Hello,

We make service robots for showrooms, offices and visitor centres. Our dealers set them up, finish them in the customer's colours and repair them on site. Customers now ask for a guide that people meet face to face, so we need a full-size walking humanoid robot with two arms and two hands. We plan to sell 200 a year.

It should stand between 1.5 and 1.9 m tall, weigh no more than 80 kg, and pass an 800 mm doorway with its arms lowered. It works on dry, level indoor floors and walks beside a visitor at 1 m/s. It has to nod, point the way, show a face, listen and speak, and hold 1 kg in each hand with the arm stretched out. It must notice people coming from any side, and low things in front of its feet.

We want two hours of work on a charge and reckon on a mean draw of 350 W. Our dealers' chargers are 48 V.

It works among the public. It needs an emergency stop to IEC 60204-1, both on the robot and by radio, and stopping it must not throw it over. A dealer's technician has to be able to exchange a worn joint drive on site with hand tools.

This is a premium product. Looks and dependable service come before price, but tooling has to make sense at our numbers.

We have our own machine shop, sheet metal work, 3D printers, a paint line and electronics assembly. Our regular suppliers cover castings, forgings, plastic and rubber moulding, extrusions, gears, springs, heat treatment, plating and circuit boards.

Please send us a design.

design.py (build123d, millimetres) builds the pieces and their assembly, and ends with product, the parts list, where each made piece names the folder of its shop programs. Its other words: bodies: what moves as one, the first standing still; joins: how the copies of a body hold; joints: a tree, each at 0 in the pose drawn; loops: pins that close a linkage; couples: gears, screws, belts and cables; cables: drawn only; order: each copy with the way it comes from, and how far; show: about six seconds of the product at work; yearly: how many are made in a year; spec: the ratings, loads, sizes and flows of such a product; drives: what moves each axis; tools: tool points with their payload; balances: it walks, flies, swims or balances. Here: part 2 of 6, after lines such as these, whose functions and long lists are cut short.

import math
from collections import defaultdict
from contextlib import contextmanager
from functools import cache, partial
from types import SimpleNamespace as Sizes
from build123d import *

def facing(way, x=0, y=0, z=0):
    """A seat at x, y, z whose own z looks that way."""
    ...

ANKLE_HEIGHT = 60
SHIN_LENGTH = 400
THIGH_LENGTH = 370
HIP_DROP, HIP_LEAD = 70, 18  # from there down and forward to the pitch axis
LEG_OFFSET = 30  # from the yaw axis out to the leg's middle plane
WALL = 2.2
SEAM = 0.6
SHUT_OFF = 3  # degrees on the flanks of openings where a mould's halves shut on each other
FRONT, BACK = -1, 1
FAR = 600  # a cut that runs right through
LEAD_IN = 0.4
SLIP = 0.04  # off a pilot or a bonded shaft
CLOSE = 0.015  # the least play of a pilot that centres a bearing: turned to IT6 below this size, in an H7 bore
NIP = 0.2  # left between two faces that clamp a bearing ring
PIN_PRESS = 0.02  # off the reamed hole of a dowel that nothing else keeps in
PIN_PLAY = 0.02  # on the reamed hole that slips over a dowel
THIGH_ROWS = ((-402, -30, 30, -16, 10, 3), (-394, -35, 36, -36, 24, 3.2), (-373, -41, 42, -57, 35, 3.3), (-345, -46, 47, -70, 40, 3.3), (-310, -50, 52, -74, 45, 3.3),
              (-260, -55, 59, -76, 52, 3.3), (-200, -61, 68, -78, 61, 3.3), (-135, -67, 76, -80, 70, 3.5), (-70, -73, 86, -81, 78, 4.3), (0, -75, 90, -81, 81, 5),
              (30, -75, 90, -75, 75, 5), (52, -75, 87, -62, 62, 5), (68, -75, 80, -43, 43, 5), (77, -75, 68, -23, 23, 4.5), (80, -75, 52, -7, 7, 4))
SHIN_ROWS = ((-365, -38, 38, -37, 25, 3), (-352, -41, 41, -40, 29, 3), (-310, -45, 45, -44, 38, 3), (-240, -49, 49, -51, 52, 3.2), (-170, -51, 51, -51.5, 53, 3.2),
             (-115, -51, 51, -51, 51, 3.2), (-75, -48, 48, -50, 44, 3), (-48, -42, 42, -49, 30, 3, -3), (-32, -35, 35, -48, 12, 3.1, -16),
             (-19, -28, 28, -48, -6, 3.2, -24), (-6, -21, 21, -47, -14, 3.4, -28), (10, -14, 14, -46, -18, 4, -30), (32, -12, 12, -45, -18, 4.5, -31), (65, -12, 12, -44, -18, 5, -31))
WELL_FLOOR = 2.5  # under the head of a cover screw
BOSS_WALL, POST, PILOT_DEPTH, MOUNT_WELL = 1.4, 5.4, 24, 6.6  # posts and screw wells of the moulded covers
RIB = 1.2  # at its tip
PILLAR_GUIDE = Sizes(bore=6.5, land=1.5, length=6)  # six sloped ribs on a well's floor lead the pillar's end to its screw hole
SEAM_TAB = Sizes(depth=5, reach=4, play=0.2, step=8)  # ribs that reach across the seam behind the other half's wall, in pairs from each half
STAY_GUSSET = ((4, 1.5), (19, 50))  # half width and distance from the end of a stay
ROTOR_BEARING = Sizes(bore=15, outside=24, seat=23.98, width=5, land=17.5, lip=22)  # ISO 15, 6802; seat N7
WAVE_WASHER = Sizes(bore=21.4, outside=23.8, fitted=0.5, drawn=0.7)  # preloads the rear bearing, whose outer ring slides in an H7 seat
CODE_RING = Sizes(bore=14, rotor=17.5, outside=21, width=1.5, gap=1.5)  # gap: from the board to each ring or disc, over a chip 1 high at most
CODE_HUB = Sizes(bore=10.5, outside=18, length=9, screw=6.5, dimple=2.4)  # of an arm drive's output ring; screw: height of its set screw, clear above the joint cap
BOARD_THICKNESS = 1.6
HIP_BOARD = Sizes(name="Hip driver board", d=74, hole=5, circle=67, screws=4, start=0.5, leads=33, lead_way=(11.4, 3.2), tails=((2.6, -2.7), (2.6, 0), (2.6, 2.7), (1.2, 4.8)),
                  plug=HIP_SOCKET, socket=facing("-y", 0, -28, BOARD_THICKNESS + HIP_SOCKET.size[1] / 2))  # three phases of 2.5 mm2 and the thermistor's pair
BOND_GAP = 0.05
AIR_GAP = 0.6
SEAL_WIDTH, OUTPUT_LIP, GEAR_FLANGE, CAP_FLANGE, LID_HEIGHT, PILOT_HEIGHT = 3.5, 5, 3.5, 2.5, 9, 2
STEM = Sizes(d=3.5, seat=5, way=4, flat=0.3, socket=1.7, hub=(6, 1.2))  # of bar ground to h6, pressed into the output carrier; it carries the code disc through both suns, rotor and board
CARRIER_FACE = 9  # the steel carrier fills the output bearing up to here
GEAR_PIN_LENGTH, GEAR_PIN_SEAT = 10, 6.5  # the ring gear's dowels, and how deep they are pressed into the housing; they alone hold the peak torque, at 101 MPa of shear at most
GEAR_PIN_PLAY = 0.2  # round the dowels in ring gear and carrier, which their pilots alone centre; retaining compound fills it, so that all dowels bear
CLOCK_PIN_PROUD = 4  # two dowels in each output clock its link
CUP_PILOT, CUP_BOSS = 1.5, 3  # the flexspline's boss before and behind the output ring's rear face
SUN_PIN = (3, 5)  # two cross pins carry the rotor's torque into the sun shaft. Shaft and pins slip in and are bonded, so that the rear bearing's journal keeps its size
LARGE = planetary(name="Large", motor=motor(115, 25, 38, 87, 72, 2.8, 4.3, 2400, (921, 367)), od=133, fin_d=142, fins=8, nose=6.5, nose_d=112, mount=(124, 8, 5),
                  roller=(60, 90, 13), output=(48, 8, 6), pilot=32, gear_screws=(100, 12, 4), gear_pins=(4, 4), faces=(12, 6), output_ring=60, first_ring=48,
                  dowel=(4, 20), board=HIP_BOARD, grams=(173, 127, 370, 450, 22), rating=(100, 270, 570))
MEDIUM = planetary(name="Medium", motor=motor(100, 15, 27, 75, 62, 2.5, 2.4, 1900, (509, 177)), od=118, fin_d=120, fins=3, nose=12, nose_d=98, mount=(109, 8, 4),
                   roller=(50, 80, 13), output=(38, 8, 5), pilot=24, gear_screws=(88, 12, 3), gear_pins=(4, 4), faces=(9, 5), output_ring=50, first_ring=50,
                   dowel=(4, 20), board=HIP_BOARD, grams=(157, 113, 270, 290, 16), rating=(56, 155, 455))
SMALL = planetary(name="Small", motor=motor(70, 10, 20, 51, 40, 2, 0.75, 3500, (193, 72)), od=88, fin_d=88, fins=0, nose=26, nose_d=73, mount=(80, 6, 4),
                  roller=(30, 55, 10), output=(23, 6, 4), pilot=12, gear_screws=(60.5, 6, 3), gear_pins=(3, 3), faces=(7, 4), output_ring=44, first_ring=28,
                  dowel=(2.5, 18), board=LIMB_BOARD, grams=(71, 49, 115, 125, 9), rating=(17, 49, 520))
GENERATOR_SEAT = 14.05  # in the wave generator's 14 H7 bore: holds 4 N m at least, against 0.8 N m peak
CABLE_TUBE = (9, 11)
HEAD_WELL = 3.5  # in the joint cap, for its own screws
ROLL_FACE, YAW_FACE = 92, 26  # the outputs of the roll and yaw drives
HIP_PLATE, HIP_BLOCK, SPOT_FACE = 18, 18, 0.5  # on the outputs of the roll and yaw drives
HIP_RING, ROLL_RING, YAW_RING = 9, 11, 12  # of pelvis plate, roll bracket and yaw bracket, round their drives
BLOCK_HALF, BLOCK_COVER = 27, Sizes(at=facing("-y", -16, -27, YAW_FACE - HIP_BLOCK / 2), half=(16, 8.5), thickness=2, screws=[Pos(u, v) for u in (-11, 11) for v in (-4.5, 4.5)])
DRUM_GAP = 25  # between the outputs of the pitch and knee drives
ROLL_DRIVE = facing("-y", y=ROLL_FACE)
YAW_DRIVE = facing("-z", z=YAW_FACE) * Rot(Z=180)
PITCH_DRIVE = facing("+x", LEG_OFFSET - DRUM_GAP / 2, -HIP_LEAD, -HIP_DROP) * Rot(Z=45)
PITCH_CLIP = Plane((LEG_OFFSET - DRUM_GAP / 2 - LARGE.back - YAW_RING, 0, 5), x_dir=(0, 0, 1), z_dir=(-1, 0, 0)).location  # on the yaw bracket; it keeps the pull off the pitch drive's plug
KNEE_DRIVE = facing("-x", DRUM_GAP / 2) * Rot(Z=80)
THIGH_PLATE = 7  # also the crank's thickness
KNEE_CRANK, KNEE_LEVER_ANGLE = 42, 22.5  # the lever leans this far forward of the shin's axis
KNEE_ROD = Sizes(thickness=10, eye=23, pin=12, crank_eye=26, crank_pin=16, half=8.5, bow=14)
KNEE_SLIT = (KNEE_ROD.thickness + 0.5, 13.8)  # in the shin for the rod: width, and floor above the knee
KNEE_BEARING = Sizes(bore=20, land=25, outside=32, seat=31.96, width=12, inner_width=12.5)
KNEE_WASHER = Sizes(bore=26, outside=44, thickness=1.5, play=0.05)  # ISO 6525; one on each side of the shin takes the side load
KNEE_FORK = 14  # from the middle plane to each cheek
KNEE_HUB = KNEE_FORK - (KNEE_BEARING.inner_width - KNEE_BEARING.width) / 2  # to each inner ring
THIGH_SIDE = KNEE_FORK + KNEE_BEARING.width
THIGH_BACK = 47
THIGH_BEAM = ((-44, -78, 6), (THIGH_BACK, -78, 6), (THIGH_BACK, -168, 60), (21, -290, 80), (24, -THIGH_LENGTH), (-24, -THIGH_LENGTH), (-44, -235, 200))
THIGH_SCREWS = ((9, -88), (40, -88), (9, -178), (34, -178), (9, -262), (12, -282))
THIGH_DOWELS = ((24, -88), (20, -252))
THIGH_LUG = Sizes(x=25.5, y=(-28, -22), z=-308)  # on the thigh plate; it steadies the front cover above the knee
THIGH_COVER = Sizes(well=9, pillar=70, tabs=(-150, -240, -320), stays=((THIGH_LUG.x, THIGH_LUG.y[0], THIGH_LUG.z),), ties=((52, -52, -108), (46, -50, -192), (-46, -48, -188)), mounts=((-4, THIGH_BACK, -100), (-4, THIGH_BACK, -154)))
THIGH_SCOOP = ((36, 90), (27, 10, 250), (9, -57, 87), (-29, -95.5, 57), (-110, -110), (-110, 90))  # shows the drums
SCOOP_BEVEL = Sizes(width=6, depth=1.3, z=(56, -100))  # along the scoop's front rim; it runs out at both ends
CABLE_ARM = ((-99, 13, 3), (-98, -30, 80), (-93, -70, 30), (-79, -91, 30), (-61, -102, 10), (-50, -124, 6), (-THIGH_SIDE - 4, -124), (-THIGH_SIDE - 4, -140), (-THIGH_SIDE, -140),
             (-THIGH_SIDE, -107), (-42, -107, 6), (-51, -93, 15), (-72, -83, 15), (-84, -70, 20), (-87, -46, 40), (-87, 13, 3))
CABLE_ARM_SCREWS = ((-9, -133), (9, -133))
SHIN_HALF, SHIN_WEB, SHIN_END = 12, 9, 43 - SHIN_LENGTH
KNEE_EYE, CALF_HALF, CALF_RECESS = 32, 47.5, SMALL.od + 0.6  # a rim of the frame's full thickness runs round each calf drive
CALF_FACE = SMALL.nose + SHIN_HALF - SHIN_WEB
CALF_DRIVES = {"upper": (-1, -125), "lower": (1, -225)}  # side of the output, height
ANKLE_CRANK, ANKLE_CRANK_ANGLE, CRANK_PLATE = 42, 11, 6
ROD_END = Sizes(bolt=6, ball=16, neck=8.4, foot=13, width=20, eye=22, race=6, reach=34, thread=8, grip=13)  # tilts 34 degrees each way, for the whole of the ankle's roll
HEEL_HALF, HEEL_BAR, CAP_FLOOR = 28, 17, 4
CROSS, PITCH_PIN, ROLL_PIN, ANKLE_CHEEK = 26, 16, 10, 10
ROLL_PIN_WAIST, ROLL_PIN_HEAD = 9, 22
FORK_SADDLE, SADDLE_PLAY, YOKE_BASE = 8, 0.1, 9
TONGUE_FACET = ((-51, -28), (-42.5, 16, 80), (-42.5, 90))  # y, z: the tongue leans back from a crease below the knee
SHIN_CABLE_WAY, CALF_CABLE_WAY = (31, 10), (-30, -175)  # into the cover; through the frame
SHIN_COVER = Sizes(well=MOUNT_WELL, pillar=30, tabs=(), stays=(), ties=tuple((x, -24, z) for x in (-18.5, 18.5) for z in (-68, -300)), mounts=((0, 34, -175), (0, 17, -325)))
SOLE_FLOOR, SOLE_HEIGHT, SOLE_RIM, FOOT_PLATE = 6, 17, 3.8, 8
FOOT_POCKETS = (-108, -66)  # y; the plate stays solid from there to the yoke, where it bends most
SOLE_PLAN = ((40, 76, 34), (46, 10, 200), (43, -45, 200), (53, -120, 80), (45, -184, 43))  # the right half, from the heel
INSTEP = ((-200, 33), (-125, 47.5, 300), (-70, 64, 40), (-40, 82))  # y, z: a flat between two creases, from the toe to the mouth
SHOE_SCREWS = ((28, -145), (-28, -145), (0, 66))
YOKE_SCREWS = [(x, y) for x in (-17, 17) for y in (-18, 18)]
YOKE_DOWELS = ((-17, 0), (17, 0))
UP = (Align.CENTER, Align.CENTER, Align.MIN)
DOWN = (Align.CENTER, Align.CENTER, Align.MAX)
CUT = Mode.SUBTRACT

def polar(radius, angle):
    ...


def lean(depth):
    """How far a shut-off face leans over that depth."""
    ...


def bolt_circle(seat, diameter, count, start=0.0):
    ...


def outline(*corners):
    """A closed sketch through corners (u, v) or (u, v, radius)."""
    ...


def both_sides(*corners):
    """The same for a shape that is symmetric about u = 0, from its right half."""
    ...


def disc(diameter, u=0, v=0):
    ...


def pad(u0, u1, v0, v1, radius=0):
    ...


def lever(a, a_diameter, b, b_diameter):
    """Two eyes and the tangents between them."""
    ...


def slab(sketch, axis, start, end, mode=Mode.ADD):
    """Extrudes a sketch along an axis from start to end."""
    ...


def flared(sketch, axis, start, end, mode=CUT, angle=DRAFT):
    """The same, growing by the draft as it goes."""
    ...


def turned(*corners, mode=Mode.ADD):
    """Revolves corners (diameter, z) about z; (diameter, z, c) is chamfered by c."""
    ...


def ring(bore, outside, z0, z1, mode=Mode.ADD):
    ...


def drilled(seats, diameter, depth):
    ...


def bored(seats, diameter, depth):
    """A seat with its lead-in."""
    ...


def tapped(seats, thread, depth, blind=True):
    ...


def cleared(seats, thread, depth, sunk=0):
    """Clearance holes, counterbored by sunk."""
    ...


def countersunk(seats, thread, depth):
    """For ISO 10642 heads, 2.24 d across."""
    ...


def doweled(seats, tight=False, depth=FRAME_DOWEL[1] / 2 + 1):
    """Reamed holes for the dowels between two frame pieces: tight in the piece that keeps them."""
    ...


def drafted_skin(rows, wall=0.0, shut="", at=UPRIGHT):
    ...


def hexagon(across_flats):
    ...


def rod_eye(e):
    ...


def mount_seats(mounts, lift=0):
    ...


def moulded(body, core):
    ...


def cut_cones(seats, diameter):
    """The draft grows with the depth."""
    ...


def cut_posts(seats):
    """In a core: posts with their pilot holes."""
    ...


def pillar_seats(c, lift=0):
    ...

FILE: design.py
def make_cover_pillar(length):
    """Its stud cuts a thread in the front half's post."""
    with BuildPart() as pillar:
        slab(hexagon(5.5), "z", 0, length)
        turned((0, -8), (2.9, -8, 0.6), (2.9, 0), (0, 0))
        drilled([Pos(Z=length)], 3, 8)
    return pillar.part


def cut_wells(c):
    """In the body of a back half."""
    cut_cones(pillar_seats(c, WELL_FLOOR), c.well)
    cut_cones(mount_seats(c.mounts, WELL_FLOOR), MOUNT_WELL)
    cleared(pillar_seats(c, WELL_FLOOR) + mount_seats(c.mounts, WELL_FLOOR), 3, WELL_FLOOR + 1)


def cut_pillar_guides(c):
    g, boss = PILLAR_GUIDE, c.well + 2 * BOSS_WALL
    with BuildPart(mode=Mode.PRIVATE) as guide:
        for angle in (30, 90, 150):
            flared(Rot(Z=angle) * pad(-boss, boss, -RIB / 2, RIB / 2), "z", -g.length, 0, Mode.ADD)
        sunk((g.bore, 0), (g.bore + 0.1, g.land), (boss - 2, g.length), (boss - 0.6, g.length), (boss - 0.4, 0), mode=Mode.INTERSECT)
    with Locations(*pillar_seats(c)):
        add(guide.part, mode=CUT)


def cut_seam_tabs(side, walls):
    """walls: the points of the inner skin at the seam where they stand."""
    t = SEAM_TAB
    for wall in walls:
        x, out = wall.X, math.copysign(1, wall.X)
        with BuildPart(mode=Mode.PRIVATE) as tab:
            flared(pad(x - out * t.depth, x + out, wall.Z - RIB / 2, wall.Z + RIB / 2), "y", -side * t.reach, side * 70, Mode.ADD)
            corners = (-t.play, SEAM / 2), (-t.play - 0.1, -t.reach / 2), (-1.5, -t.reach - 0.5), (3, -t.reach - 0.5), (3, SEAM / 2)
            slab(outline(*((x + out * u, side * v) for u, v in corners)), "z", wall.Z - 3, wall.Z + 3, CUT)
        add(tab.part, mode=CUT)


def part_core(side, c, room=None):
    """Makes the room inside a cover the core of its front or back half. room: the inner skin, if the seam has tabs."""
    slab(pad(-FAR, FAR, -FAR, 3 * FAR), "y", side * SEAM / 2, -side * FAR)
    for z in c.tabs:
        cut_seam_tabs(side, [point for point, _ in room.find_intersection_points(Axis((-FAR, SEAM / 2, z - side * SEAM_TAB.step / 2), (1, 0, 0)))])
    if side == FRONT:
        cut_posts([facing("-y", *tie) for tie in (*c.ties, *c.stays)])
    else:
        cut_cones(pillar_seats(c), c.well + 2 * BOSS_WALL)
        cut_cones(mount_seats(c.mounts), MOUNT_WELL + 2 * BOSS_WALL)
        cut_pillar_guides(c)


def cut_gussets(stays):
    """In a front half's core: a rib on each side of a stay."""
    (tip, start), (foot, end) = STAY_GUSSET
    with BuildPart(mode=Mode.PRIVATE) as gussets:
        for way in (-1, 1):
            flared(pad(way * (POST / 2 - 0.7), way * foot, -RIB / 2, RIB / 2), "y", -start, -end, Mode.ADD, 0.55)
        slab(both_sides((tip, -start), (foot, -end)), "z", -FAR, FAR, Mode.INTERSECT)
    with Locations(*stays):
        add(gussets.part, mode=CUT)


# ======== Joint drives: what both kinds share
def front_at(depth):
    return facing("+z", z=-depth)


def rear_at(depth):
    return facing("-z", z=-depth)


def output_seats(s, drive=Pos(), lift=0):
    return bolt_circle(drive * front_at(-lift), *s.output[:2], 0.5)


def mount_seats_of(s, face):
    return bolt_circle(face, *s.mount[:2])


def cap_seats(s, depth):
    count = s.mount[1] // 2
    return bolt_circle(rear_at(depth), s.mount[0], count, 0.25)


def board_seats(s, lift=0):
    return bolt_circle(rear_at(s.board_seat + lift), s.board.circle, s.board.screws, s.board.start)


def code_depth(s):
    return s.board_seat + BOARD_THICKNESS + CODE_RING.gap


def clock_seats(s, face):
    return bolt_circle(face, s.output[0], 2)


def takes_output(s, drive, thickness, flush=False):
    """The pilot bore, dowel holes and screw holes of a plate on a drive's output."""
    bored([drive * rear_at(0)], s.pilot, thickness)
    drilled(clock_seats(s, drive * rear_at(0)), s.dowel[0] + PIN_PLAY, thickness)
    (countersunk if flush else cleared)(output_seats(s, drive, thickness), s.output[2], thickness)


def cap_middle(s):
    """Corners of a cap's profile, from the board's seat to the floor under the wave washer."""
    recess, floor = s.board_seat - 2.5, s.bearings[1] + ROTOR_BEARING.width + WAVE_WASHER.fitted
    return (s.board.circle - 6, s.board_seat), (s.board.circle - 6, recess), (ROTOR_BEARING.lip, recess), (ROTOR_BEARING.lip, floor), (ROTOR_BEARING.outside, floor)


def sunk(*corners, mode=Mode.ADD):
    """Revolves corners (diameter, depth)."""
    return turned(*((c[0], -c[1], *c[2:]) for c in corners), mode=mode)


def make_stator(s):
    m = s.motor
    coil_in, coil_out, start, end = m.gap + 2.6, m.od - 2 * m.rim, s.stack, s.stack + m.stack
    with BuildPart() as stator:
        sunk((m.gap, start), (coil_in, start), (coil_in, start - m.head, 1.2), (coil_out, start - m.head, 1.2), (coil_out, start), (m.od, start),
             (m.od, end), (coil_out, end), (coil_out, end + m.head, 1.2), (coil_in, end + m.head, 1.2), (coil_in, end), (m.gap, end))
    return stator.part


def make_magnet_ring(s):
    with BuildPart() as magnets:
        ring(s.motor.bore, s.motor.gap - 2 * AIR_GAP, -s.stack - s.motor.stack - 2, 2 - s.stack)
    return magnets.part


def make_driver_board(b):
    half, width = (b.lead_way[0] - b.lead_way[1]) / 2, b.lead_way[1]
    with BuildPart() as board:
        ring(b.hole, b.d, 0, BOARD_THICKNESS)
        drilled(bolt_circle(Pos(Z=BOARD_THICKNESS), b.circle, b.screws, b.start), 2.7, BOARD_THICKNESS)
        slab(lever((-half, b.leads), width, (half, b.leads), width) if half else disc(width, 0, b.leads), "z", 0, BOARD_THICKNESS, CUT)  # for the motor's leads
    return board.part


def make_drive_socket(p):
    u, v, length = p.way[0] / 2, p.way[1] / 2, p.size[2]
    with BuildPart() as socket:
        Box(*p.size, align=UP)
        for x in (-p.pitch / 2, p.pitch / 2):
            slab(outline((x - u, -v, 1), (x + u, -v, 1), (x + u, v - 1.2), (x + u - 1.2, v), (x - u, v, 1)), "z", length - p.way[2], length, CUT)
    return socket.part


# ======== Planetary leg drives
def gear_seats(s, lift=0):
    return bolt_circle(rear_at(s.shoulder + lift), *s.gear_screws[:2], 0.5)


def gear_pin_seats(s, lift=0):
    return bolt_circle(rear_at(s.shoulder + lift), s.gear_screws[0] + 2, s.gear_pins[0])


def lid_seats(s, lift=0):
    return bolt_circle(rear_at(s.board_seat + lift), s.board.d + 7.5, 3)


def planet_seats(ring_circle, depth, start):
    return bolt_circle(rear_at(depth), 0.625 * ring_circle, 4, start)


def sun_pin_seats(s):
    return [facing(way, z=-s.bearings[1] - ROTOR_BEARING.width / 2) * Pos(Z=ROTOR_BEARING.bore / 2) for way in ("+y", "-y")]


def make_drive_housing(s):
    seal, bore, room = s.roller[0] + 18, s.motor.od + BOND_GAP, s.motor.od - 1.6
    fins = [corner for k in range(s.fins) for d in [s.nose + 2.5 + 3.6 * k] for corner in ((s.fin_d, d), (s.od, d), (s.od, d + 2), (s.fin_d, d + 2))]
    with BuildPart() as housing:
        sunk((seal, 1, LEAD_IN), (s.nose_d - SLIP, 1, LEAD_IN), (s.nose_d - SLIP, s.nose), (s.fin_d, s.nose, LEAD_IN), *fins[:-2], (s.od, s.end, LEAD_IN),
             (bore, s.end, LEAD_IN), (bore, s.stack), (room, s.stack), (room, s.shoulder - NIP), (s.roller[1], s.shoulder - NIP, LEAD_IN), (s.roller[1], OUTPUT_LIP), (seal, OUTPUT_LIP))
        cleared(mount_seats_of(s, rear_at(s.end)), s.mount[2], s.end - s.nose)
        tapped(gear_seats(s, -NIP), s.gear_screws[2], 7)
        drilled(gear_pin_seats(s, -NIP), s.gear_pins[1] - PIN_PRESS, GEAR_PIN_SEAT + 0.5)
        tapped(cap_seats(s, s.end), 3, 6)
    return housing.part


def make_output_flange(s):
    """The link's screws pass through it into the steel carrier, and so clamp the bearing's inner ring between the two."""
    hub, lip, bore = s.roller[0] - CLOSE, s.roller[0] + 8, min(s.pilot - 6, 18)
    with BuildPart() as flange:
        sunk((bore, -PILOT_HEIGHT), (s.pilot - SLIP, -PILOT_HEIGHT, LEAD_IN), (s.pilot - SLIP, 0), (lip, 0, LEAD_IN), (lip, OUTPUT_LIP), (hub, OUTPUT_LIP),
             (hub, CARRIER_FACE - NIP, LEAD_IN), (bore, CARRIER_FACE - NIP))
        cleared(output_seats(s), s.output[2], CARRIER_FACE)
        drilled(clock_seats(s, front_at(0)), s.dowel[0] - PIN_PRESS, CARRIER_FACE)
    return flange.part


def make_rotor_hub(s):
    seat, first, (front, rear) = s.motor.bore - SLIP, s.stack - 2, s.bearings
    journal, land, last = ROTOR_BEARING.bore, ROTOR_BEARING.land, s.stack + s.motor.stack + 2
    rim = ((seat, last), (seat + 3, last), (seat + 3, rear - 1)) if last < rear - 2 else ((seat, rear - 1),)
    with BuildPart() as hub:
        sunk((seat - 4, first), (seat, first, LEAD_IN), *rim, (land, rear - 1), (land, rear), (journal, rear), (journal, s.code_seat, 0.3),
             (CODE_RING.bore - SLIP, s.code_seat), (CODE_RING.bore - SLIP, s.code_seat + CODE_RING.width), (10, s.code_seat + CODE_RING.width), (10, front + 6, LEAD_IN), (seat - 4, front + 6))
        drilled(sun_pin_seats(s), SUN_PIN[0] + PIN_PLAY, ROTOR_BEARING.bore / 2)
    return hub.part


def make_end_cap(s):
    m, rear, seat, pilot = s.motor, s.bearings[1], s.board_seat, s.motor.od + BOND_GAP - CLOSE
    room, coil_end = m.od - 2 * m.rim + 1.6, s.stack + m.stack + m.head + 1
    floor = ((m.gap + 1, seat - 5), (m.gap + 1, coil_end), (room, coil_end)) if coil_end > seat - 5 else ((room, seat - 5),)
    with BuildPart() as cap:
        sunk((room, s.end - 1.8), (pilot, s.end - 1.8, 0.3), (pilot, s.end), (s.od, s.end), (s.od, s.back, LEAD_IN), (m.od - SLIP, s.back), (m.od - SLIP, seat, 1),
             *cap_middle(s), (ROTOR_BEARING.outside, rear, 0.3), (30, rear), (30, seat - 5), *floor)
        cleared(mount_seats_of(s, rear_at(s.back)), s.mount[2], CAP_FLANGE)
        countersunk(cap_seats(s, s.back), 3, CAP_FLANGE)
        tapped(board_seats(s), 2.5, 5, blind=False)
        tapped(lid_seats(s), 3, 5, blind=False)
        drilled([rear_at(seat) * Pos(0, s.board.leads + 2)], 12 if s.board is HIP_BOARD else 7.5, 5)  # for the motor's leads
        if coil_end > seat - 5:  # they are bonded into a groove, clear of the magnet ring
            slab(pad(-7.5, 7.5, -m.gap / 2 - 8, 6 - s.board.leads, 5.5), "z", -coil_end, 5 - seat, CUT)
    return cap.part


def make_drive_lid(s):
    room, top = s.board.d + 1, s.length
    with BuildPart() as lid:
        sunk((room, s.board_seat), (s.board.d + 16, s.board_seat), (s.board.d + 16, top, 0.5), (0, top), (0, top - 1.5), (room, top - 1.5))
        countersunk(lid_seats(s, LID_HEIGHT), 3, LID_HEIGHT)
        if s.board is HIP_BOARD:
            slab(pad(-16.5, 16.5, 25, 50), "z", 1.5 - top, -s.board_seat, CUT)  # for the plugs
            slab(pad(-16.5, 16.5, 37, 60, 5.5), "z", -top, -s.board_seat, CUT)
            for k in range(-5, 6, 2):  # vents
                slab(lever((3.5 * k, abs(k) - 22), 3.5, (3.5 * k, 22 - abs(k)), 3.5), "z", -top, 2 - top, CUT)
        else:
            slab(pad(-11, 11, 15, 21.5, 3), "z", -top, 1.5 - top, CUT)
    return lid.part


def make_ring_gear(s):
    """Ring gear of both stages, with the seat of the front rotor bearing. Its flange presses the output bearing's split ring shut; dowels pass its torque to the housing."""
    start, end, flange = s.shoulder, s.gears_end, s.motor.od - 1.6 - CLOSE
    with BuildPart() as gear:
        sunk((0, start), (flange, start, LEAD_IN), (flange, start + GEAR_FLANGE), (0, start + GEAR_FLANGE))
        for outside, depth in ((s.race + 6, start + 6), (s.output_ring + 5, s.between + 1.5), (s.first_ring + 5, end + 6)):
            slab(disc(outside), "z", -depth, -start)
        for bore, depth in ((s.race + 2, start + 3.6), (s.output_ring, s.between), (s.first_ring, end), (ROTOR_BEARING.lip, end + 1)):
            slab(disc(bore), "z", -depth, -start, CUT)
        drilled([rear_at(end + 6)], ROTOR_BEARING.seat, ROTOR_BEARING.width)
        countersunk(gear_seats(s, GEAR_FLANGE), s.gear_screws[2], GEAR_FLANGE)
        drilled(gear_pin_seats(s, GEAR_FLANGE), s.gear_pins[1] + GEAR_PIN_PLAY, GEAR_FLANGE)
    return gear.part


def make_planet_carrier(s):
    """Output carrier with the planets of both stages, at their pitch circles."""
    hub, plate, sun, first_carrier = s.roller[0], s.shoulder + 3, s.output_ring / 4 - 0.4, 0.825 * s.first_ring
    hollow_d, floor = s.output[0] - 2.5 * s.output[2], plate - STEM.seat - 1
    with BuildPart() as carrier:
        sunk((0, floor), (8, floor), (8, s.shoulder), (hollow_d, s.shoulder), (hollow_d, CARRIER_FACE), (hub, CARRIER_FACE, LEAD_IN), (hub, s.shoulder), (hub + 8, s.shoulder), (hub + 8, plate), (0, plate))
        sunk((STEM.way, plate), (sun, plate), (sun, s.between), (first_carrier, s.between), (first_carrier, s.between + 2.5), (STEM.way, s.between + 2.5))
        for ring_circle, depth, start, face in ((s.output_ring, s.between - 0.5, 0, s.faces[0]), (s.first_ring, s.gears_end - 0.5, 0.5, s.faces[1])):
            with Locations(*planet_seats(ring_circle, depth, start)):
                Cylinder(0.1875 * ring_circle - 0.3, face, align=DOWN)
        drilled(output_seats(s, lift=-CARRIER_FACE), s.output[2], s.thread_depth)
        drilled(clock_seats(s, front_at(CARRIER_FACE)), s.dowel[0] + GEAR_PIN_PLAY, s.dowel[1] - CLOCK_PIN_PROUD - CARRIER_FACE)
        drilled([rear_at(plate)], STEM.d - PIN_PRESS, STEM.seat)
    return carrier.part


def make_sun_shaft(s):
    sun, first, front = s.first_ring / 4, s.gears_end - s.faces[1], s.bearings[0]
    with BuildPart() as shaft:
        sunk((STEM.way, first), (sun, first), (sun, front), (ROTOR_BEARING.bore, front), (ROTOR_BEARING.bore, front + 5), (ROTOR_BEARING.land, front + 5),
             (ROTOR_BEARING.land, front + 6), (10 - PIN_PLAY, front + 6), (10 - PIN_PLAY, front + 16, LEAD_IN), (STEM.way, front + 16))
        drilled(sun_pin_seats(s), SUN_PIN[0] + PIN_PLAY, ROTOR_BEARING.bore / 2)
    return shaft.part


def make_code_stem(s):
    """The code disc is screwed on to its flat: it comes off for a change of the board, and goes back at the same angle."""
    foot, top = s.shoulder + 3 - STEM.seat, code_depth(s) - STEM.hub[1] + STEM.socket
    with BuildPart() as stem:
        sunk((0, foot), (STEM.d, foot, 0.3), (STEM.d, top, 0.1), (0, top))
        slab(pad(STEM.d / 2 - STEM.flat, STEM.d, -STEM.d, STEM.d), "z", -top, STEM.socket + 0.5 - top, CUT)
        tapped([rear_at(top)], 2, 5.5)
    return stem.part


def make_code_disc():
    hub, length = STEM.hub
    with BuildPart() as code_disc:
        turned((0, -length), (hub, -length), (hub, 0), (CODE_RING.outside, 0), (CODE_RING.outside, CODE_RING.width), (0, CODE_RING.width))
        slab(disc(STEM.d + PIN_PLAY) & pad(-hub, (STEM.d + PIN_PLAY) / 2 - STEM.flat, -hub, hub), "z", -length, STEM.socket - length, CUT)
        cleared([Pos(Z=CODE_RING.width)], 2, CODE_RING.width)
    return code_disc.part


# ======== Strain wave arm drives
def spline_seats(s, depth):
    return bolt_circle(front_at(depth), s.motor.od - 6, 6, 0.5)


def boss_seats(s, lift=0):
    return bolt_circle(rear_at(s.shoulder + lift), s.boss_circle, 6)


def make_joint_housing(s):
    """One H6 bore centres the circular spline and the output bearing."""
    bore, room, wall_end = s.motor.od + BOND_GAP, s.motor.od - 1.4, s.wall + 7
    with BuildPart() as housing:
        sunk((s.motor.od, s.shoulder, LEAD_IN), (s.od, s.shoulder, LEAD_IN), (s.od, s.end, LEAD_IN), (bore, s.end, LEAD_IN), (bore, s.stack), (room, s.stack), (room, wall_end),
             (ROTOR_BEARING.seat, wall_end, 0.3), (ROTOR_BEARING.seat, s.bearings[0]), (ROTOR_BEARING.lip, s.bearings[0]), (ROTOR_BEARING.lip, s.wall), (s.motor.od, s.wall))
        tapped(mount_seats_of(s, front_at(s.shoulder)) + mount_seats_of(s, rear_at(s.end)) + cap_seats(s, s.end), 3, 8)
        tapped(spline_seats(s, s.wall), 3, 7, blind=False)
    return housing.part


def make_rotor_shaft(s):
    seat, journal, land, (front, rear) = s.motor.bore - SLIP, ROTOR_BEARING.bore, ROTOR_BEARING.land, s.bearings
    last, bore = s.stack + s.motor.stack + 2, CABLE_TUBE[1] + 0.8
    with BuildPart() as shaft:
        sunk((bore, s.spline), (GENERATOR_SEAT, s.spline, 0.3), (GENERATOR_SEAT, s.wall), (journal, s.wall, 0.3), (journal, front + 5), (land, front + 5), (land, s.stack - 2),
             (seat, s.stack - 2, LEAD_IN), (seat, last), (seat + 3, last), (seat + 3, last + 1.5), (land, last + 1.5), (land, rear), (journal, rear),
             (journal, s.code_seat, 0.3), (CODE_RING.bore - SLIP, s.code_seat), (CODE_RING.bore - SLIP, s.code_seat + CODE_RING.width), (bore, s.code_seat + CODE_RING.width))
    return shaft.part


def make_joint_cap(s):
    rear, seat, room, pilot = s.bearings[1], s.board_seat, s.motor.od - 2.4, s.motor.od + BOND_GAP - CLOSE
    with BuildPart() as cap:
        sunk((ROTOR_BEARING.outside, rear, 0.3), (pilot, rear, LEAD_IN), (pilot, s.end), (s.od, s.end), (s.od, s.back), (s.motor.od - SLIP, s.back),
             (s.motor.od - SLIP, s.back + PILOT_HEIGHT, 0.3), (room, s.back + PILOT_HEIGHT), (room, seat), *cap_middle(s))
        cleared(mount_seats_of(s, rear_at(s.back)), 3, s.back - s.end)
        cleared(cap_seats(s, s.back), 3, s.back - s.end)
        drilled(cap_seats(s, s.back), 5.9, HEAD_WELL)
        tapped(board_seats(s), 2.5, 5)
        drilled([rear_at(seat) * Pos(0, s.board.leads + 0.5)], 5.2, seat - rear)  # for the motor's leads
    return cap.part


def code_screw_seat(radius):
    return facing("+x", radius, 0, CODE_HUB.screw)


def make_cable_tube(s):
    """Turns with the output: it keeps the cable off the rotor and carries the output's code ring, whose set screw seats in the cross hole."""
    (bore, outside), start, seat = CABLE_TUBE, code_depth(s), CODE_HUB.bore - PIN_PLAY
    with BuildPart() as tube:
        sunk((bore, 0, 0.3), (outside, 0, 0.3), (outside, start), (seat, start), (seat, start + CODE_HUB.length, 0.2), (bore, start + CODE_HUB.length, 0.3))
        drilled([rear_at(start) * code_screw_seat(outside / 2)], CODE_HUB.dimple, outside / 2)
    return tube.part


def make_output_code_ring():
    h = CODE_HUB
    with BuildPart() as code_ring:
        turned((h.bore, 0), (CODE_RING.outside, 0), (CODE_RING.outside, CODE_RING.width), (h.outside, CODE_RING.width), (h.outside, h.length, LEAD_IN), (h.bore, h.length))
        drilled([code_screw_seat(h.outside / 2)], 3, h.outside / 2)
    return code_ring.part


def make_output_outer_ring(s):
    with BuildPart() as outer:
        sunk((s.race + 0.2, 1), (s.od, 1), (s.od, s.shoulder), (s.motor.od, s.shoulder), (s.motor.od, s.shoulder + 2, LEAD_IN), (s.race + 0.2, s.shoulder + 2))
        countersunk(mount_seats_of(s, front_at(1)), 3, s.shoulder - 1)
    return outer.part


def make_output_inner_ring(s):
    with BuildPart() as inner:
        sunk((CABLE_TUBE[0], -PILOT_HEIGHT), (s.pilot - SLIP, -PILOT_HEIGHT, LEAD_IN), (s.pilot - SLIP, 0), (s.race, 0), (s.race, s.shoulder), (s.boss, s.shoulder, 0.3),
             (s.boss, s.shoulder - CUP_PILOT), (CABLE_TUBE[1] + BOND_GAP, s.shoulder - CUP_PILOT), (CABLE_TUBE[1] + BOND_GAP, 0), (CABLE_TUBE[0], 0))
        drilled(output_seats(s), 4, 8)
        drilled(clock_seats(s, front_at(0)), s.dowel[0] - PIN_PRESS, s.dowel[1] - CLOCK_PIN_PROUD)
        drilled(boss_seats(s, -CUP_PILOT), s.boss_screw[0], 8.5)
    return inner.part


def make_circular_spline(s):
    with BuildPart() as spline:
        ring(s.pitch_circle + 0.1, s.motor.od, -s.wall, -s.spline)
        cleared(spline_seats(s, s.spline), 3, s.teeth)
    return spline.part


def make_wave_generator(s):
    outside = s.pitch_circle - 1.8
    with BuildPart() as plug:
        sunk((14, s.spline), (outside, s.spline, LEAD_IN), (outside, s.wall - 0.5), (19, s.wall - 0.5), (19, s.wall), (14, s.wall))
    return plug.part


def make_flexspline(s):
    outside, start = s.pitch_circle - 0.3, s.shoulder
    with BuildPart() as cup:
        sunk((CABLE_TUBE[1] + 0.1, start - CUP_PILOT), (s.boss, start - CUP_PILOT, 0.3), (s.boss, start + 0.6), (outside, start + 0.6, 1.5), (outside, s.wall - 0.4), (outside - 1.2, s.wall - 0.4),
             (outside - 1.2, start + 1.2, 1.2), (s.boss, start + 1.2), (s.boss, start + CUP_BOSS), (CABLE_TUBE[1] + 0.1, start + CUP_BOSS))
        cleared(boss_seats(s, CUP_BOSS), s.boss_screw[0], CUP_PILOT + CUP_BOSS)
    return cup.part


# ======== Hip
def make_hip_roll_bracket():
    """Carries the yaw drive on the roll drive's output. A haunch under the ring and a collar on it lead the pitch torque into the upright."""
    top, front, half = YAW_FACE + MEDIUM.nose, ROLL_FACE - HIP_PLATE, 44
    under = top - ROLL_RING
    with BuildPart() as bracket:
        slab(outline((-FAR, under), (front, under, 8.5), (front, -FAR), (ROLL_FACE, -FAR), (ROLL_FACE, top + 10), (36, top + 10), (36, top), (-FAR, top)), "x", -FAR, FAR)
        slab(lever((0, 0), MEDIUM.fin_d + 2, (0, ROLL_FACE), 2 * half), "z", -FAR, FAR, Mode.INTERSECT)
        slab(both_sides((70, top + 12), (70, under), (35, under, 7), (26, -28, 24)), "y", -FAR, FAR, Mode.INTERSECT)
        slab(disc(MEDIUM.fin_d + 3), "z", top, FAR, CUT)
        bored([facing("+z", z=top)], MEDIUM.nose_d, ROLL_RING)
        tapped(mount_seats_of(MEDIUM, YAW_DRIVE * rear_at(MEDIUM.nose)), MEDIUM.mount[2], ROLL_RING, blind=False)
        takes_output(MEDIUM, ROLL_DRIVE, HIP_PLATE)
        drilled([seat * Pos(Z=3) for seat in output_seats(MEDIUM, ROLL_DRIVE, HIP_PLATE)], 12, 3 + SPOT_FACE)
    return bracket.part


@cache
def make_hip_yaw_bracket():
    """Hangs the pitch drive under the yaw drive's output."""
    face, under = LEG_OFFSET - DRUM_GAP / 2 - LARGE.back, YAW_FACE - HIP_BLOCK
    with BuildPart() as bracket:
        slab(lever((-HIP_LEAD, -HIP_DROP), LARGE.od + 3, (0, YAW_FACE), 64) & pad(-FAR, FAR, -FAR, YAW_FACE), "x", face - YAW_RING, face)
        slab(outline((face, -BLOCK_HALF), (26, -BLOCK_HALF, 24), (26, BLOCK_HALF, 24), (face, BLOCK_HALF)), "z", under, YAW_FACE)
        slab(outline((face - 1, under - 9), (face, under - 9), (face, under, 8.5), (face + 9, under), (face + 9, under + 1), (face - 1, under + 1)), "y", -BLOCK_HALF, BLOCK_HALF)  # haunch
        tapped([BLOCK_COVER.at * seat for seat in BLOCK_COVER.screws], 2.5, 4.5)
        bored([PITCH_DRIVE * front_at(LARGE.back)], LARGE.motor.od + 0.2, YAW_RING)
        tapped(mount_seats_of(LARGE, PITCH_DRIVE * front_at(LARGE.back)), LARGE.mount[2], YAW_RING, blind=False)
        takes_output(MEDIUM, YAW_DRIVE, HIP_BLOCK)
        tapped([PITCH_CLIP], 3, 6)
    return bracket.part


def make_hip_block_cover():
    c, (u, v) = BLOCK_COVER, BLOCK_COVER.half
    with BuildPart() as cover:
        slab(pad(-u, u, -v, v, 3), "z", 0, c.thickness)
        cleared([seat * Pos(Z=c.thickness) for seat in c.screws], 2.5, c.thickness)
    return cover.part


# ======== Thigh
def knee_drive_seats(depth):
    """The rod leaves the drum where the eighth screw would be."""
    return [seat for seat in mount_seats_of(LARGE, KNEE_DRIVE * rear_at(depth)) if seat.position.Y > 0 or seat.position.Z > -20]


def knee_lever(angle):
    """y and z of a pin that leans forward from the link's axis."""
    return polar(KNEE_CRANK, 90 + angle)


def thigh_beam():
    return outline(*THIGH_BEAM) + disc(48, 0, -THIGH_LENGTH)


def knee_bearing_seat(side):
    bored([facing("-x" if side > 0 else "+x", side * KNEE_FORK, 0, -THIGH_LENGTH)], KNEE_BEARING.seat, KNEE_BEARING.width)
    slab(lever((-19, -165), 26, (-17, -250), 22), "x", -FAR, FAR, CUT)  # window

@cache
def make_thigh_frame():
    """Joins the pitch drive's output to the knee drive's housing, and is the inner cheek of the knee."""
    inner, floor, rim, web = -DRUM_GAP / 2, THIGH_PLATE - DRUM_GAP / 2, DRUM_GAP / 2 + LARGE.nose, 5 - THIGH_SIDE
    with BuildPart() as frame:
        with BuildSketch(mode=Mode.PRIVATE) as side:
            add(disc(LARGE.fin_d - 2) + pad(-44, THIGH_BACK, -90, 0) + thigh_beam())
            fillet([v for v in side.vertices() if -60 < v.Y < -40], 12)
        slab(side.sketch, "x", -THIGH_SIDE, rim)
        slab(pad(-FAR, FAR, -78, FAR), "x", -FAR, inner, CUT)  # clear of the pitch drive
        slab(pad(-FAR, FAR, -FAR, -72), "x", KNEE_FORK, FAR, CUT)
        slab(disc(LARGE.nose_d) + pad(-80, 1, -FAR, -20, 7), "x", floor, FAR, CUT)  # for crank and rod
        slab(outline((-80, -145), (1, -145, 9), (1, -290), (80, -290), (80, -335), (-80, -335)), "x", web, FAR, CUT)
        slab(pad(-80, 80, -FAR, -335), "x", -KNEE_FORK, FAR, CUT)
        for top, wide, bottom, narrow in (((22, -112), 30, (21, -156), 28), ((17, -197), 20, (14, -236), 16)):
            slab(lever(top, wide, bottom, narrow), "x", -KNEE_FORK, FAR, CUT)
        knee_bearing_seat(-1)
        takes_output(LARGE, TO_THIGH.inverse() * PITCH_DRIVE, THIGH_PLATE, flush=True)
        tapped(knee_drive_seats(LARGE.nose) + [facing("+x", KNEE_FORK, y, z) for y, z in THIGH_SCREWS], 5, 10)
        drilled([facing("+x", KNEE_FORK, y, z) for y, z in THIGH_DOWELS], 6, 9)
        tapped([facing("-x", -THIGH_SIDE, y, z) for y, z in CABLE_ARM_SCREWS], 4, 6.5)
        tapped(mount_seats(THIGH_COVER.mounts), 3, 6)
    return frame.part


def thigh_lug_seat():
    return facing("+y", THIGH_LUG.x, THIGH_LUG.y[1], THIGH_LUG.z)


@cache
def make_thigh_plate():
    """Closes the frame to a box, and is the outer cheek of the knee."""
    with BuildPart() as plate:
        slab(thigh_beam(), "x", KNEE_FORK, THIGH_SIDE)
        slab(pad(-FAR, FAR, -335, 0), "x", KNEE_FORK + 5, FAR, CUT)
        slab(pad(*THIGH_LUG.y, THIGH_LUG.z - 6, THIGH_LUG.z + 6, 1), "x", KNEE_FORK, THIGH_LUG.x + 3.5)
        cleared([thigh_lug_seat()], 3, THIGH_LUG.y[1] - THIGH_LUG.y[0])
        knee_bearing_seat(1)
        cleared([facing("+x", KNEE_FORK + 5, y, z) for y, z in THIGH_SCREWS], 5, 5)
        drilled([facing("+x", KNEE_FORK + 5, y, z) for y, z in THIGH_DOWELS], 6.05, 5)
    return plate.part


def make_knee_crank():
    """On the knee drive's output; its pin lies on y."""
    with BuildPart() as crank:
        slab(lever((0, 0), LARGE.roller[0] + 6, (0, KNEE_CRANK), KNEE_ROD.crank_eye), "z", 0, THIGH_PLATE)
        slab(disc(21, 0, KNEE_CRANK), "z", THIGH_PLATE, (DRUM_GAP - KNEE_ROD.thickness) / 2 - 0.2)
        slab(disc(KNEE_ROD.crank_pin - SLIP, 0, KNEE_CRANK), "z", THIGH_PLATE, (DRUM_GAP + KNEE_ROD.thickness) / 2)
        chamfer(crank.edges().group_by(Axis.Z)[-1], 2 * LEAD_IN)
        takes_output(LARGE, Pos(), THIGH_PLATE, flush=True)
    return crank.part


def make_knee_rod():
    """Bowed forward, so that it passes the knee pin in a full squat."""
    r, end = KNEE_ROD, -THIGH_LENGTH
    with BuildPart() as rod:
        with BuildSketch(mode=Mode.PRIVATE) as side:
            add(outline((r.half, 0), (r.half - r.bow, end + 36, 40), (r.half, end), (-r.half - 1, end), (-r.half - r.bow, end + 34, 55), (-r.half, 0)) + disc(r.crank_eye) + disc(r.eye, 0, end))
            fillet([v for v in side.vertices() if 1 < min(-v.Y, v.Y - end) < r.eye / 2], 8)
        slab(side.sketch, "x", -r.thickness / 2, r.thickness / 2)
        for z, pin in ((0, r.crank_pin), (end, r.pin)):
            bored([facing("+x", r.thickness / 2, 0, z)], pin + 2, r.thickness)
    return rod.part


def make_knee_pin():
    """With its cap it clamps both inner rings against the shin."""
    half = KNEE_HUB + KNEE_BEARING.inner_width
    with BuildPart() as pin:
        turned((0, -half - 2.5), (KNEE_BEARING.land, -half - 2.5, LEAD_IN), (KNEE_BEARING.land, -half), (KNEE_BEARING.bore - 0.01, -half), (KNEE_BEARING.bore - 0.01, half - 0.2, 0.8), (0, half - 0.2))
        tapped([facing("+z", z=half - 0.2)], 6, 12)
        drilled([facing("-z", z=-half - 2.5)], 12, 24)
    return pin.part


def make_knee_pin_cap():
    with BuildPart() as cap:
        turned((0, 0), (KNEE_BEARING.land, 0), (KNEE_BEARING.land, 5, 1), (0, 5))
        countersunk([Pos(Z=5)], 6, 5)
    return cap.part


def make_hip_cable_arm():
    """Takes the leg's cable at the hip axis, where it only twists, and leads it round the pitch drive."""
    with BuildPart() as arm:
        slab(outline(*CABLE_ARM), "y", -14, 14)
        slab(outline((-97, 14), (-96, -30), (-91, -69), (-78, -89), (-59, -100), (-48, -125), (-30, -125), (-30, -100), (-70, -8), (-88.6, -8), (-88.6, 14)), "y", -8, 8, CUT)
        cleared([facing("-x", -THIGH_SIDE - 4, y, z) for y, z in CABLE_ARM_SCREWS], 4, 4)
    return arm.part


def bevel_scoop(outer):
    b, count = SCOOP_BEVEL, 16
    rim = FilletPolyline(*(c[:2] for c in THIGH_SCOOP[:5]), radius=[c[2] for c in THIGH_SCOOP[1:4]], mode=Mode.PRIVATE)
    first, last = (min(range(100), key=lambda k: abs((rim @ (k / 100)).Y - z)) / 100 for z in b.z)
    sections = []

    def on_skin(p):
        return min((point for point, _ in outer.find_intersection_points(Axis((p.X, -FAR, p.Y), (0, 1, 0)))), key=lambda point: point.Y)

    for k in range(count + 1):
        along = first + (last - first) * k / count
        inward, depth = (rim % along).rotate(Axis.Z, 90), b.depth * min(1, min(k, count - k) / 2.5 - 0.2)
        edge, inside = (on_skin(rim @ along + inward * (lean(-on_skin(rim @ along).Y) + step)) for step in (-2, b.width + 2))
        sections.append(Wire.make_polygon([edge + (0, depth * (1 + 1 / b.width), 0), inside - (0, b.depth / 2, 0), inside - (0, 5, 0), edge - (0, 5, 0)]))
    return Solid.make_loft(sections)


def cut_thigh_openings(side):
    """In body and core alike, so that the mould parts along the cover's edge."""
    knee = -THIGH_LENGTH
    notch = ((15, knee + 46, 10), (18, knee + 19, 30)) if side == FRONT else ((30, knee + 88, 8),)  # for the shin
    for opening in (outline(*THIGH_SCOOP), both_sides(*notch, (28, knee - 5), (42, knee - 60))):
        flared(opening, "y", -side, side * 100, angle=SHUT_OFF)
    if side == BACK:
        slab(outline((17, knee - 40), (17, knee + 112, 30), (56, knee + 168), (100, knee + 175), (100, knee - 40)), "x", -FAR, FAR, CUT)  # hollow of the knee


def thigh_form(side):
    outer = drafted_skin(THIGH_ROWS)
    bevel = bevel_scoop(outer)
    with BuildPart() as body:
        add(outer)
        if side == FRONT:
            add(bevel, mode=CUT)
        cut_thigh_openings(side)
        if side == BACK:
            cut_wells(THIGH_COVER)
    with BuildPart() as core:
        add(room := drafted_skin(THIGH_ROWS, WALL, "end"))
        cut_thigh_openings(side)
        part_core(side, THIGH_COVER, room)
    return body.part, core.part


@cache
def make_thigh_cover(side):
    return moulded(*thigh_form(side))


# ======== Shin
def calf_drive(which):
    side, z = CALF_DRIVES[which]
    return facing("+x" if side > 0 else "-x", side * CALF_FACE, 0, z) * Rot(Z=180)


def fork_seats(z):
    return [facing("-z", 0, y, z) for y in (-8, 8)]


@cache
def make_shin_frame():
    (_, upper), (_, lower), pin, rim = *CALF_DRIVES.values(), knee_lever(KNEE_LEVER_ANGLE), CALF_HALF
    with BuildPart() as frame:
        side = outline((16, 0), (16, -62, 30), (rim, upper + 23, 40), (rim, upper - 24, 30), (34, upper - 40, 14), (34, lower + 40, 14), (rim, lower + 24, 30), (rim, lower - 24, 40),
                       (17, lower - 70, 40), (17, SHIN_END), (-17, SHIN_END), (-22, lower - 70, 40), (-rim, lower - 24, 40), (-rim, upper + 24, 60), (-30, -20, 100), (pin[0] - 12, pin[1]), pin)
        slab(side + lever((0, 0), KNEE_EYE, pin, 24), "x", -SHIN_HALF, SHIN_HALF)
        for diameter, half in ((KNEE_EYE, KNEE_FORK - KNEE_WASHER.thickness - KNEE_WASHER.play), (KNEE_WASHER.bore - 0.2, KNEE_HUB)):
            slab(disc(diameter), "x", -half, half)
        for side, z in CALF_DRIVES.values():
            slab(disc(CALF_RECESS, 0, z), "x", side * (SHIN_HALF - SHIN_WEB), -side * FAR, CUT)
        slab(lever((-8, -34), 22, (-10, -54), 26) + lever((-2, lower - 68), 20, (-1, lower - 84), 16), "x", -FAR, FAR, CUT)  # windows
        slab(pad(-FAR, FAR, KNEE_SLIT[1], FAR), "x", -KNEE_SLIT[0] / 2, KNEE_SLIT[0] / 2, CUT)
        slab(disc(KNEE_BEARING.bore) + disc(KNEE_ROD.pin - PIN_PRESS, *pin), "x", -FAR, FAR, CUT)
        for which in CALF_DRIVES:
            face = calf_drive(which) * rear_at(SMALL.nose)
            bored([face], SMALL.nose_d, SHIN_WEB)
            tapped(mount_seats_of(SMALL, face), SMALL.mount[2], SHIN_WEB, blind=False)
        slab(disc(12, *CALF_CABLE_WAY), "x", -FAR, FAR, CUT)
        tapped(fork_seats(SHIN_END), 6, 13)
        doweled([facing("-z", z=SHIN_END)])
        tapped(mount_seats(SHIN_COVER.mounts), 3, 6)
    return frame.part


def calf_slope(wall):
    """Clears the thigh in a squat."""
    slab(outline((-2, 70), (-2, -47 - wall), (14 - 0.7 * wall, -52 - 0.8 * wall, 20), (70 - wall, -172), (90, 70)), "x", -FAR, FAR, CUT)


def tongue_facet(wall):
    slab(outline(*((c[0] + wall, *c[1:]) for c in TONGUE_FACET), (-80, TONGUE_FACET[-1][1]), (-80, TONGUE_FACET[0][1])), "x", -FAR, FAR, CUT)


def cut_shin_openings(side):
    """In body and core alike, so that the mould parts along the cover's edge."""
    hem = SHIN_ROWS[0][0] + 0.2
    slab(both_sides((0, hem), (80, hem + lean(80)), (80, -FAR)), "x", -FAR, FAR, CUT)
    for way, z in CALF_DRIVES.values() if side == BACK else ():  # cranks and rods run outside the calf
        flared(pad(27 * way, 80 * way, -FAR, z + 47.5, 5), "y", -1, 70, angle=SHUT_OFF)


def shin_form(side):
    with BuildPart() as body:
        add(drafted_skin(SHIN_ROWS))
        cut_shin_openings(side)
        if side == FRONT:
            slab(outline((-70, 62), (10, 64.5), (10, 80), (-70, 80)), "x", -FAR, FAR, CUT)
            tongue_facet(0)
        else:
            calf_slope(0)
            flared(outline((-SHIN_HALF - 0.4, 0), (-SHIN_HALF - 0.4, -135), (SHIN_HALF + 3, -135), (SHIN_HALF + 3, -118), (SHIN_HALF + 8, -110), (SHIN_HALF + 8, -96), (SHIN_HALF + 0.4, -85), (SHIN_HALF + 0.4, 0)), "y", -1, 70)
            flared(pad(SHIN_CABLE_WAY[0] - 4, SHIN_CABLE_WAY[0] + 4, -58, 0, 3), "y", -1, 70)
            cut_wells(SHIN_COVER)
    with BuildPart() as core:
        add(drafted_skin(SHIN_ROWS, WALL))
        if side == FRONT:  # a tongue runs up into the thigh
            tongue_facet(WALL)
            slab(outline((-40, 120), (-39, 60), (-31.5, 42), (-31, -14, 30), (-24, -32, 20), (-12, -44, 20), (14, -52), (14, 120)), "x", -FAR, FAR)
        else:
            calf_slope(WALL)
            fillet([e for e in core.edges(Select.NEW).filter_by(GeomType.BSPLINE) if e.center().Y > 0], WALL / 2)
        cut_shin_openings(side)
        part_core(side, SHIN_COVER)
    return body.part, core.part


@cache
def make_shin_cover(side):
    return moulded(*shin_form(side))


# ======== Ankle and foot
def make_ankle_crank():
    with BuildPart() as crank:
        slab(lever((0, 0), 36, (0, ANKLE_CRANK), 16), "z", 0, CRANK_PLATE)
        takes_output(SMALL, Pos(), CRANK_PLATE, flush=True)
        tapped([Pos(0, ANKLE_CRANK, CRANK_PLATE)], ROD_END.bolt, CRANK_PLATE, blind=False)
    return crank.part


def make_crank_cap():
    """Covers the rod's upper end, and keeps it on its bolt if the ball wears out. Its underside and the screw's seat are masked from paint, so the bolt clamps bare metal only."""
    with BuildPart() as cap:
        turned((6.4, 0), (32, 0, LEAD_IN), (32, 6.5, 2), (11.5, 6.5), (11.5, CAP_FLOOR), (6.4, CAP_FLOOR))
    return cap.part


def ankle_rod_length(which):
    return SHIN_LENGTH + CALF_DRIVES[which][1] - 2 * (ROD_END.reach - ROD_END.grip)


def make_ankle_rod(which):
    half, thread = ankle_rod_length(which) / 2, ROD_END.thread
    end = ((0, half), (thread, half, 1), (thread, half - 20), (6.2, half - 20), (6.2, half - 23), (10, half - 23, LEAD_IN))
    with BuildPart() as rod:
        turned(*end, *((c[0], -c[1], *c[2:]) for c in reversed(end)))
    return rod.part


def make_rod_end():
    e = ROD_END
    with BuildPart() as end:
        turned((0, -9), (e.race - 0.4, -9), (e.race - 0.4, -13), (12.5, -18), (12.5, -e.reach), (e.thread, -e.reach), (e.thread, -18.5), (0, -18.5))
        rod_eye(e)
    return end.part


def make_ankle_fork():
    """A dowel locates it. Its saddle straddles the shin's end and stops it if the leg's yaw torque overcomes the screws' friction."""
    inside, top = CROSS / 2 + 1.1, SHIN_LENGTH + SHIN_END
    with BuildPart() as fork:
        slab(lever((0, 0), 27, (0, top), 32) & pad(-FAR, FAR, -FAR, top + FORK_SADDLE), "x", -inside - ANKLE_CHEEK, inside + ANKLE_CHEEK)
        slab(pad(-SHIN_HALF - SADDLE_PLAY, SHIN_HALF + SADDLE_PLAY, top, FAR), "y", -FAR, FAR, CUT)
        doweled([Pos(Z=top)], tight=True)
        slab(pad(-inside, inside, -FAR, top - 14, 5.5), "y", -FAR, FAR, CUT)
        slab(disc(PITCH_PIN + 2), "x", -FAR, FAR, CUT)
        cleared(fork_seats(top - 14), 6, 14, sunk=6)
    return fork.part


def make_ankle_cross():
    with BuildPart() as cross:
        slab(pad(-CROSS / 2, CROSS / 2, -CROSS / 2, CROSS / 2, 4), "x", -CROSS / 2, CROSS / 2)
        bored([facing("+x", CROSS / 2), facing("-x", -CROSS / 2)], PITCH_PIN, CROSS)
        bored([facing("-y", y=-CROSS / 2)], ROLL_PIN, CROSS)
    return cross.part


def make_ankle_pitch_pin():
    half = CROSS / 2 + 1 + ANKLE_CHEEK
    with BuildPart() as pin:
        turned((0, -half), (PITCH_PIN - SLIP, -half, 0.8), (PITCH_PIN - SLIP, half, 0.8), (0, half))
        slab(disc(ROLL_PIN + 0.1), "y", -FAR, FAR, CUT)  # the roll pin locks it
        tapped([Pos(Z=half)], 6, half, blind=False)  # for the set screw that wedges both pins in the cross
    return pin.part


def make_ankle_roll_pin():
    """A slip fit: the set screw bears in its waist, and the thread in its head takes a puller."""
    half, d = CROSS / 2 + 1.5 + ANKLE_CHEEK, ROLL_PIN - SLIP
    with BuildPart() as pin:
        turned((0, -half), (d, -half, 0.8), (d, -3), (ROLL_PIN_WAIST, -3), (ROLL_PIN_WAIST, 3), (d, 3), (d, half), (ROLL_PIN_HEAD, half), (ROLL_PIN_HEAD, half + 2, 0.8), (0, half + 2))
        tapped([Pos(Z=half + 2)], 4, 7)
        drilled(bolt_circle(Pos(Z=half + 2), 16, 8, 0.5), 1.8, 2)
    return pin.part


def heel_seat(side, lift=0):
    y, z = polar(ANKLE_CRANK, ANKLE_CRANK_ANGLE)
    return facing("+x" if side > 0 else "-x", side * (HEEL_HALF + lift), y, ANKLE_HEIGHT + z)


def make_ankle_yoke():
    """Carries the roll pin, and the heel bar for the two rods."""
    base, inside, axis = SOLE_FLOOR + FOOT_PLATE, CROSS / 2 + 1.1, ANKLE_HEIGHT
    outside, heel, bar = inside + ANKLE_CHEEK, heel_seat(1).position, HEEL_BAR / 2
    with BuildPart() as yoke:
        slab(lever((0, axis), 24, (0, 0), 24) & pad(-FAR, FAR, base, FAR), "y", -outside, outside)
        slab(outline((outside, base), (heel.Y + bar, axis - 8, 12), (heel.Y + bar, heel.Z), (heel.Y - bar, heel.Z), (heel.Y - bar, axis - 12, 4.2), (outside, axis - 12, 4.2), (outside, axis), (inside, axis), (inside, base)), "x", -12, 12)
        slab(pad(-inside, inside, base + 12, FAR, 6.5), "x", -FAR, FAR, CUT)
        slab(pad(-outside, outside, base, base + YOKE_BASE), "x", -23, 23)
        slab(disc(HEEL_BAR, heel.Y, heel.Z), "x", -HEEL_HALF, HEEL_HALF)
        drilled([facing("-y", 0, -outside, axis)], ROLL_PIN + 2, 2 * outside)
        tapped([heel_seat(-1), heel_seat(1)], ROD_END.bolt, 15)
        tapped([facing("-z", x, y, base) for x, y in YOKE_SCREWS], 5, YOKE_BASE, blind=False)
        doweled([facing("-z", x, y, base) for x, y in YOKE_DOWELS], depth=YOKE_BASE)
    return yoke.part


def sole_plan(inset=0):
    return offset(both_sides(*SOLE_PLAN), -inset, mode=Mode.PRIVATE) if inset else both_sides(*SOLE_PLAN)


def make_foot_plate():
    top, plan = SOLE_FLOOR + FOOT_PLATE, sole_plan(4)
    with BuildPart() as plate:
        slab(plan, "z", SOLE_FLOOR, top)
        slab(pad(-30, -5, *FOOT_POCKETS, 7) + pad(5, 30, *FOOT_POCKETS, 7) + pad(-20, 20, -166, -136, 7), "z", SOLE_FLOOR + 3, top, CUT)
        countersunk([facing("-z", x, y, SOLE_FLOOR) for x, y in YOKE_SCREWS], 5, FOOT_PLATE)
        doweled([Pos(x, y, top) for x, y in YOKE_DOWELS], tight=True, depth=FOOT_PLATE)
        cleared([facing("-z", x, y, SOLE_FLOOR) for x, y in SHOE_SCREWS], 3, FOOT_PLATE, sunk=FOOT_PLATE - WELL_FLOOR)
    return plate.part


def make_sole():
    plan, recess = sole_plan(), sole_plan(SOLE_RIM)
    with BuildPart() as sole:
        slab(plan, "z", 0, SOLE_HEIGHT)
        chamfer(sole.edges().group_by(Axis.Z)[0], 2)
        slab(recess, "z", SOLE_FLOOR, SOLE_HEIGHT, CUT)
        for y in range(-160, 60, 28):  # tread
            slab(pad(-30, 30, y - 2, y + 2, 1.5), "z", 0, 1.5, CUT)
        cut_cones([facing("-z", x, y, SOLE_FLOOR) for x, y in SHOE_SCREWS], 6.5)  # the driver reaches the screws of shoe and yoke
        cut_cones([facing("-z", x, y, SOLE_FLOOR) for x, y in YOKE_SCREWS], 12)
    return sole.part


def instep(wall):
    slab(outline(*((c[0], c[1] - wall, *c[2:]) for c in INSTEP), (INSTEP[0][0], 120)), "x", -FAR, FAR, CUT)
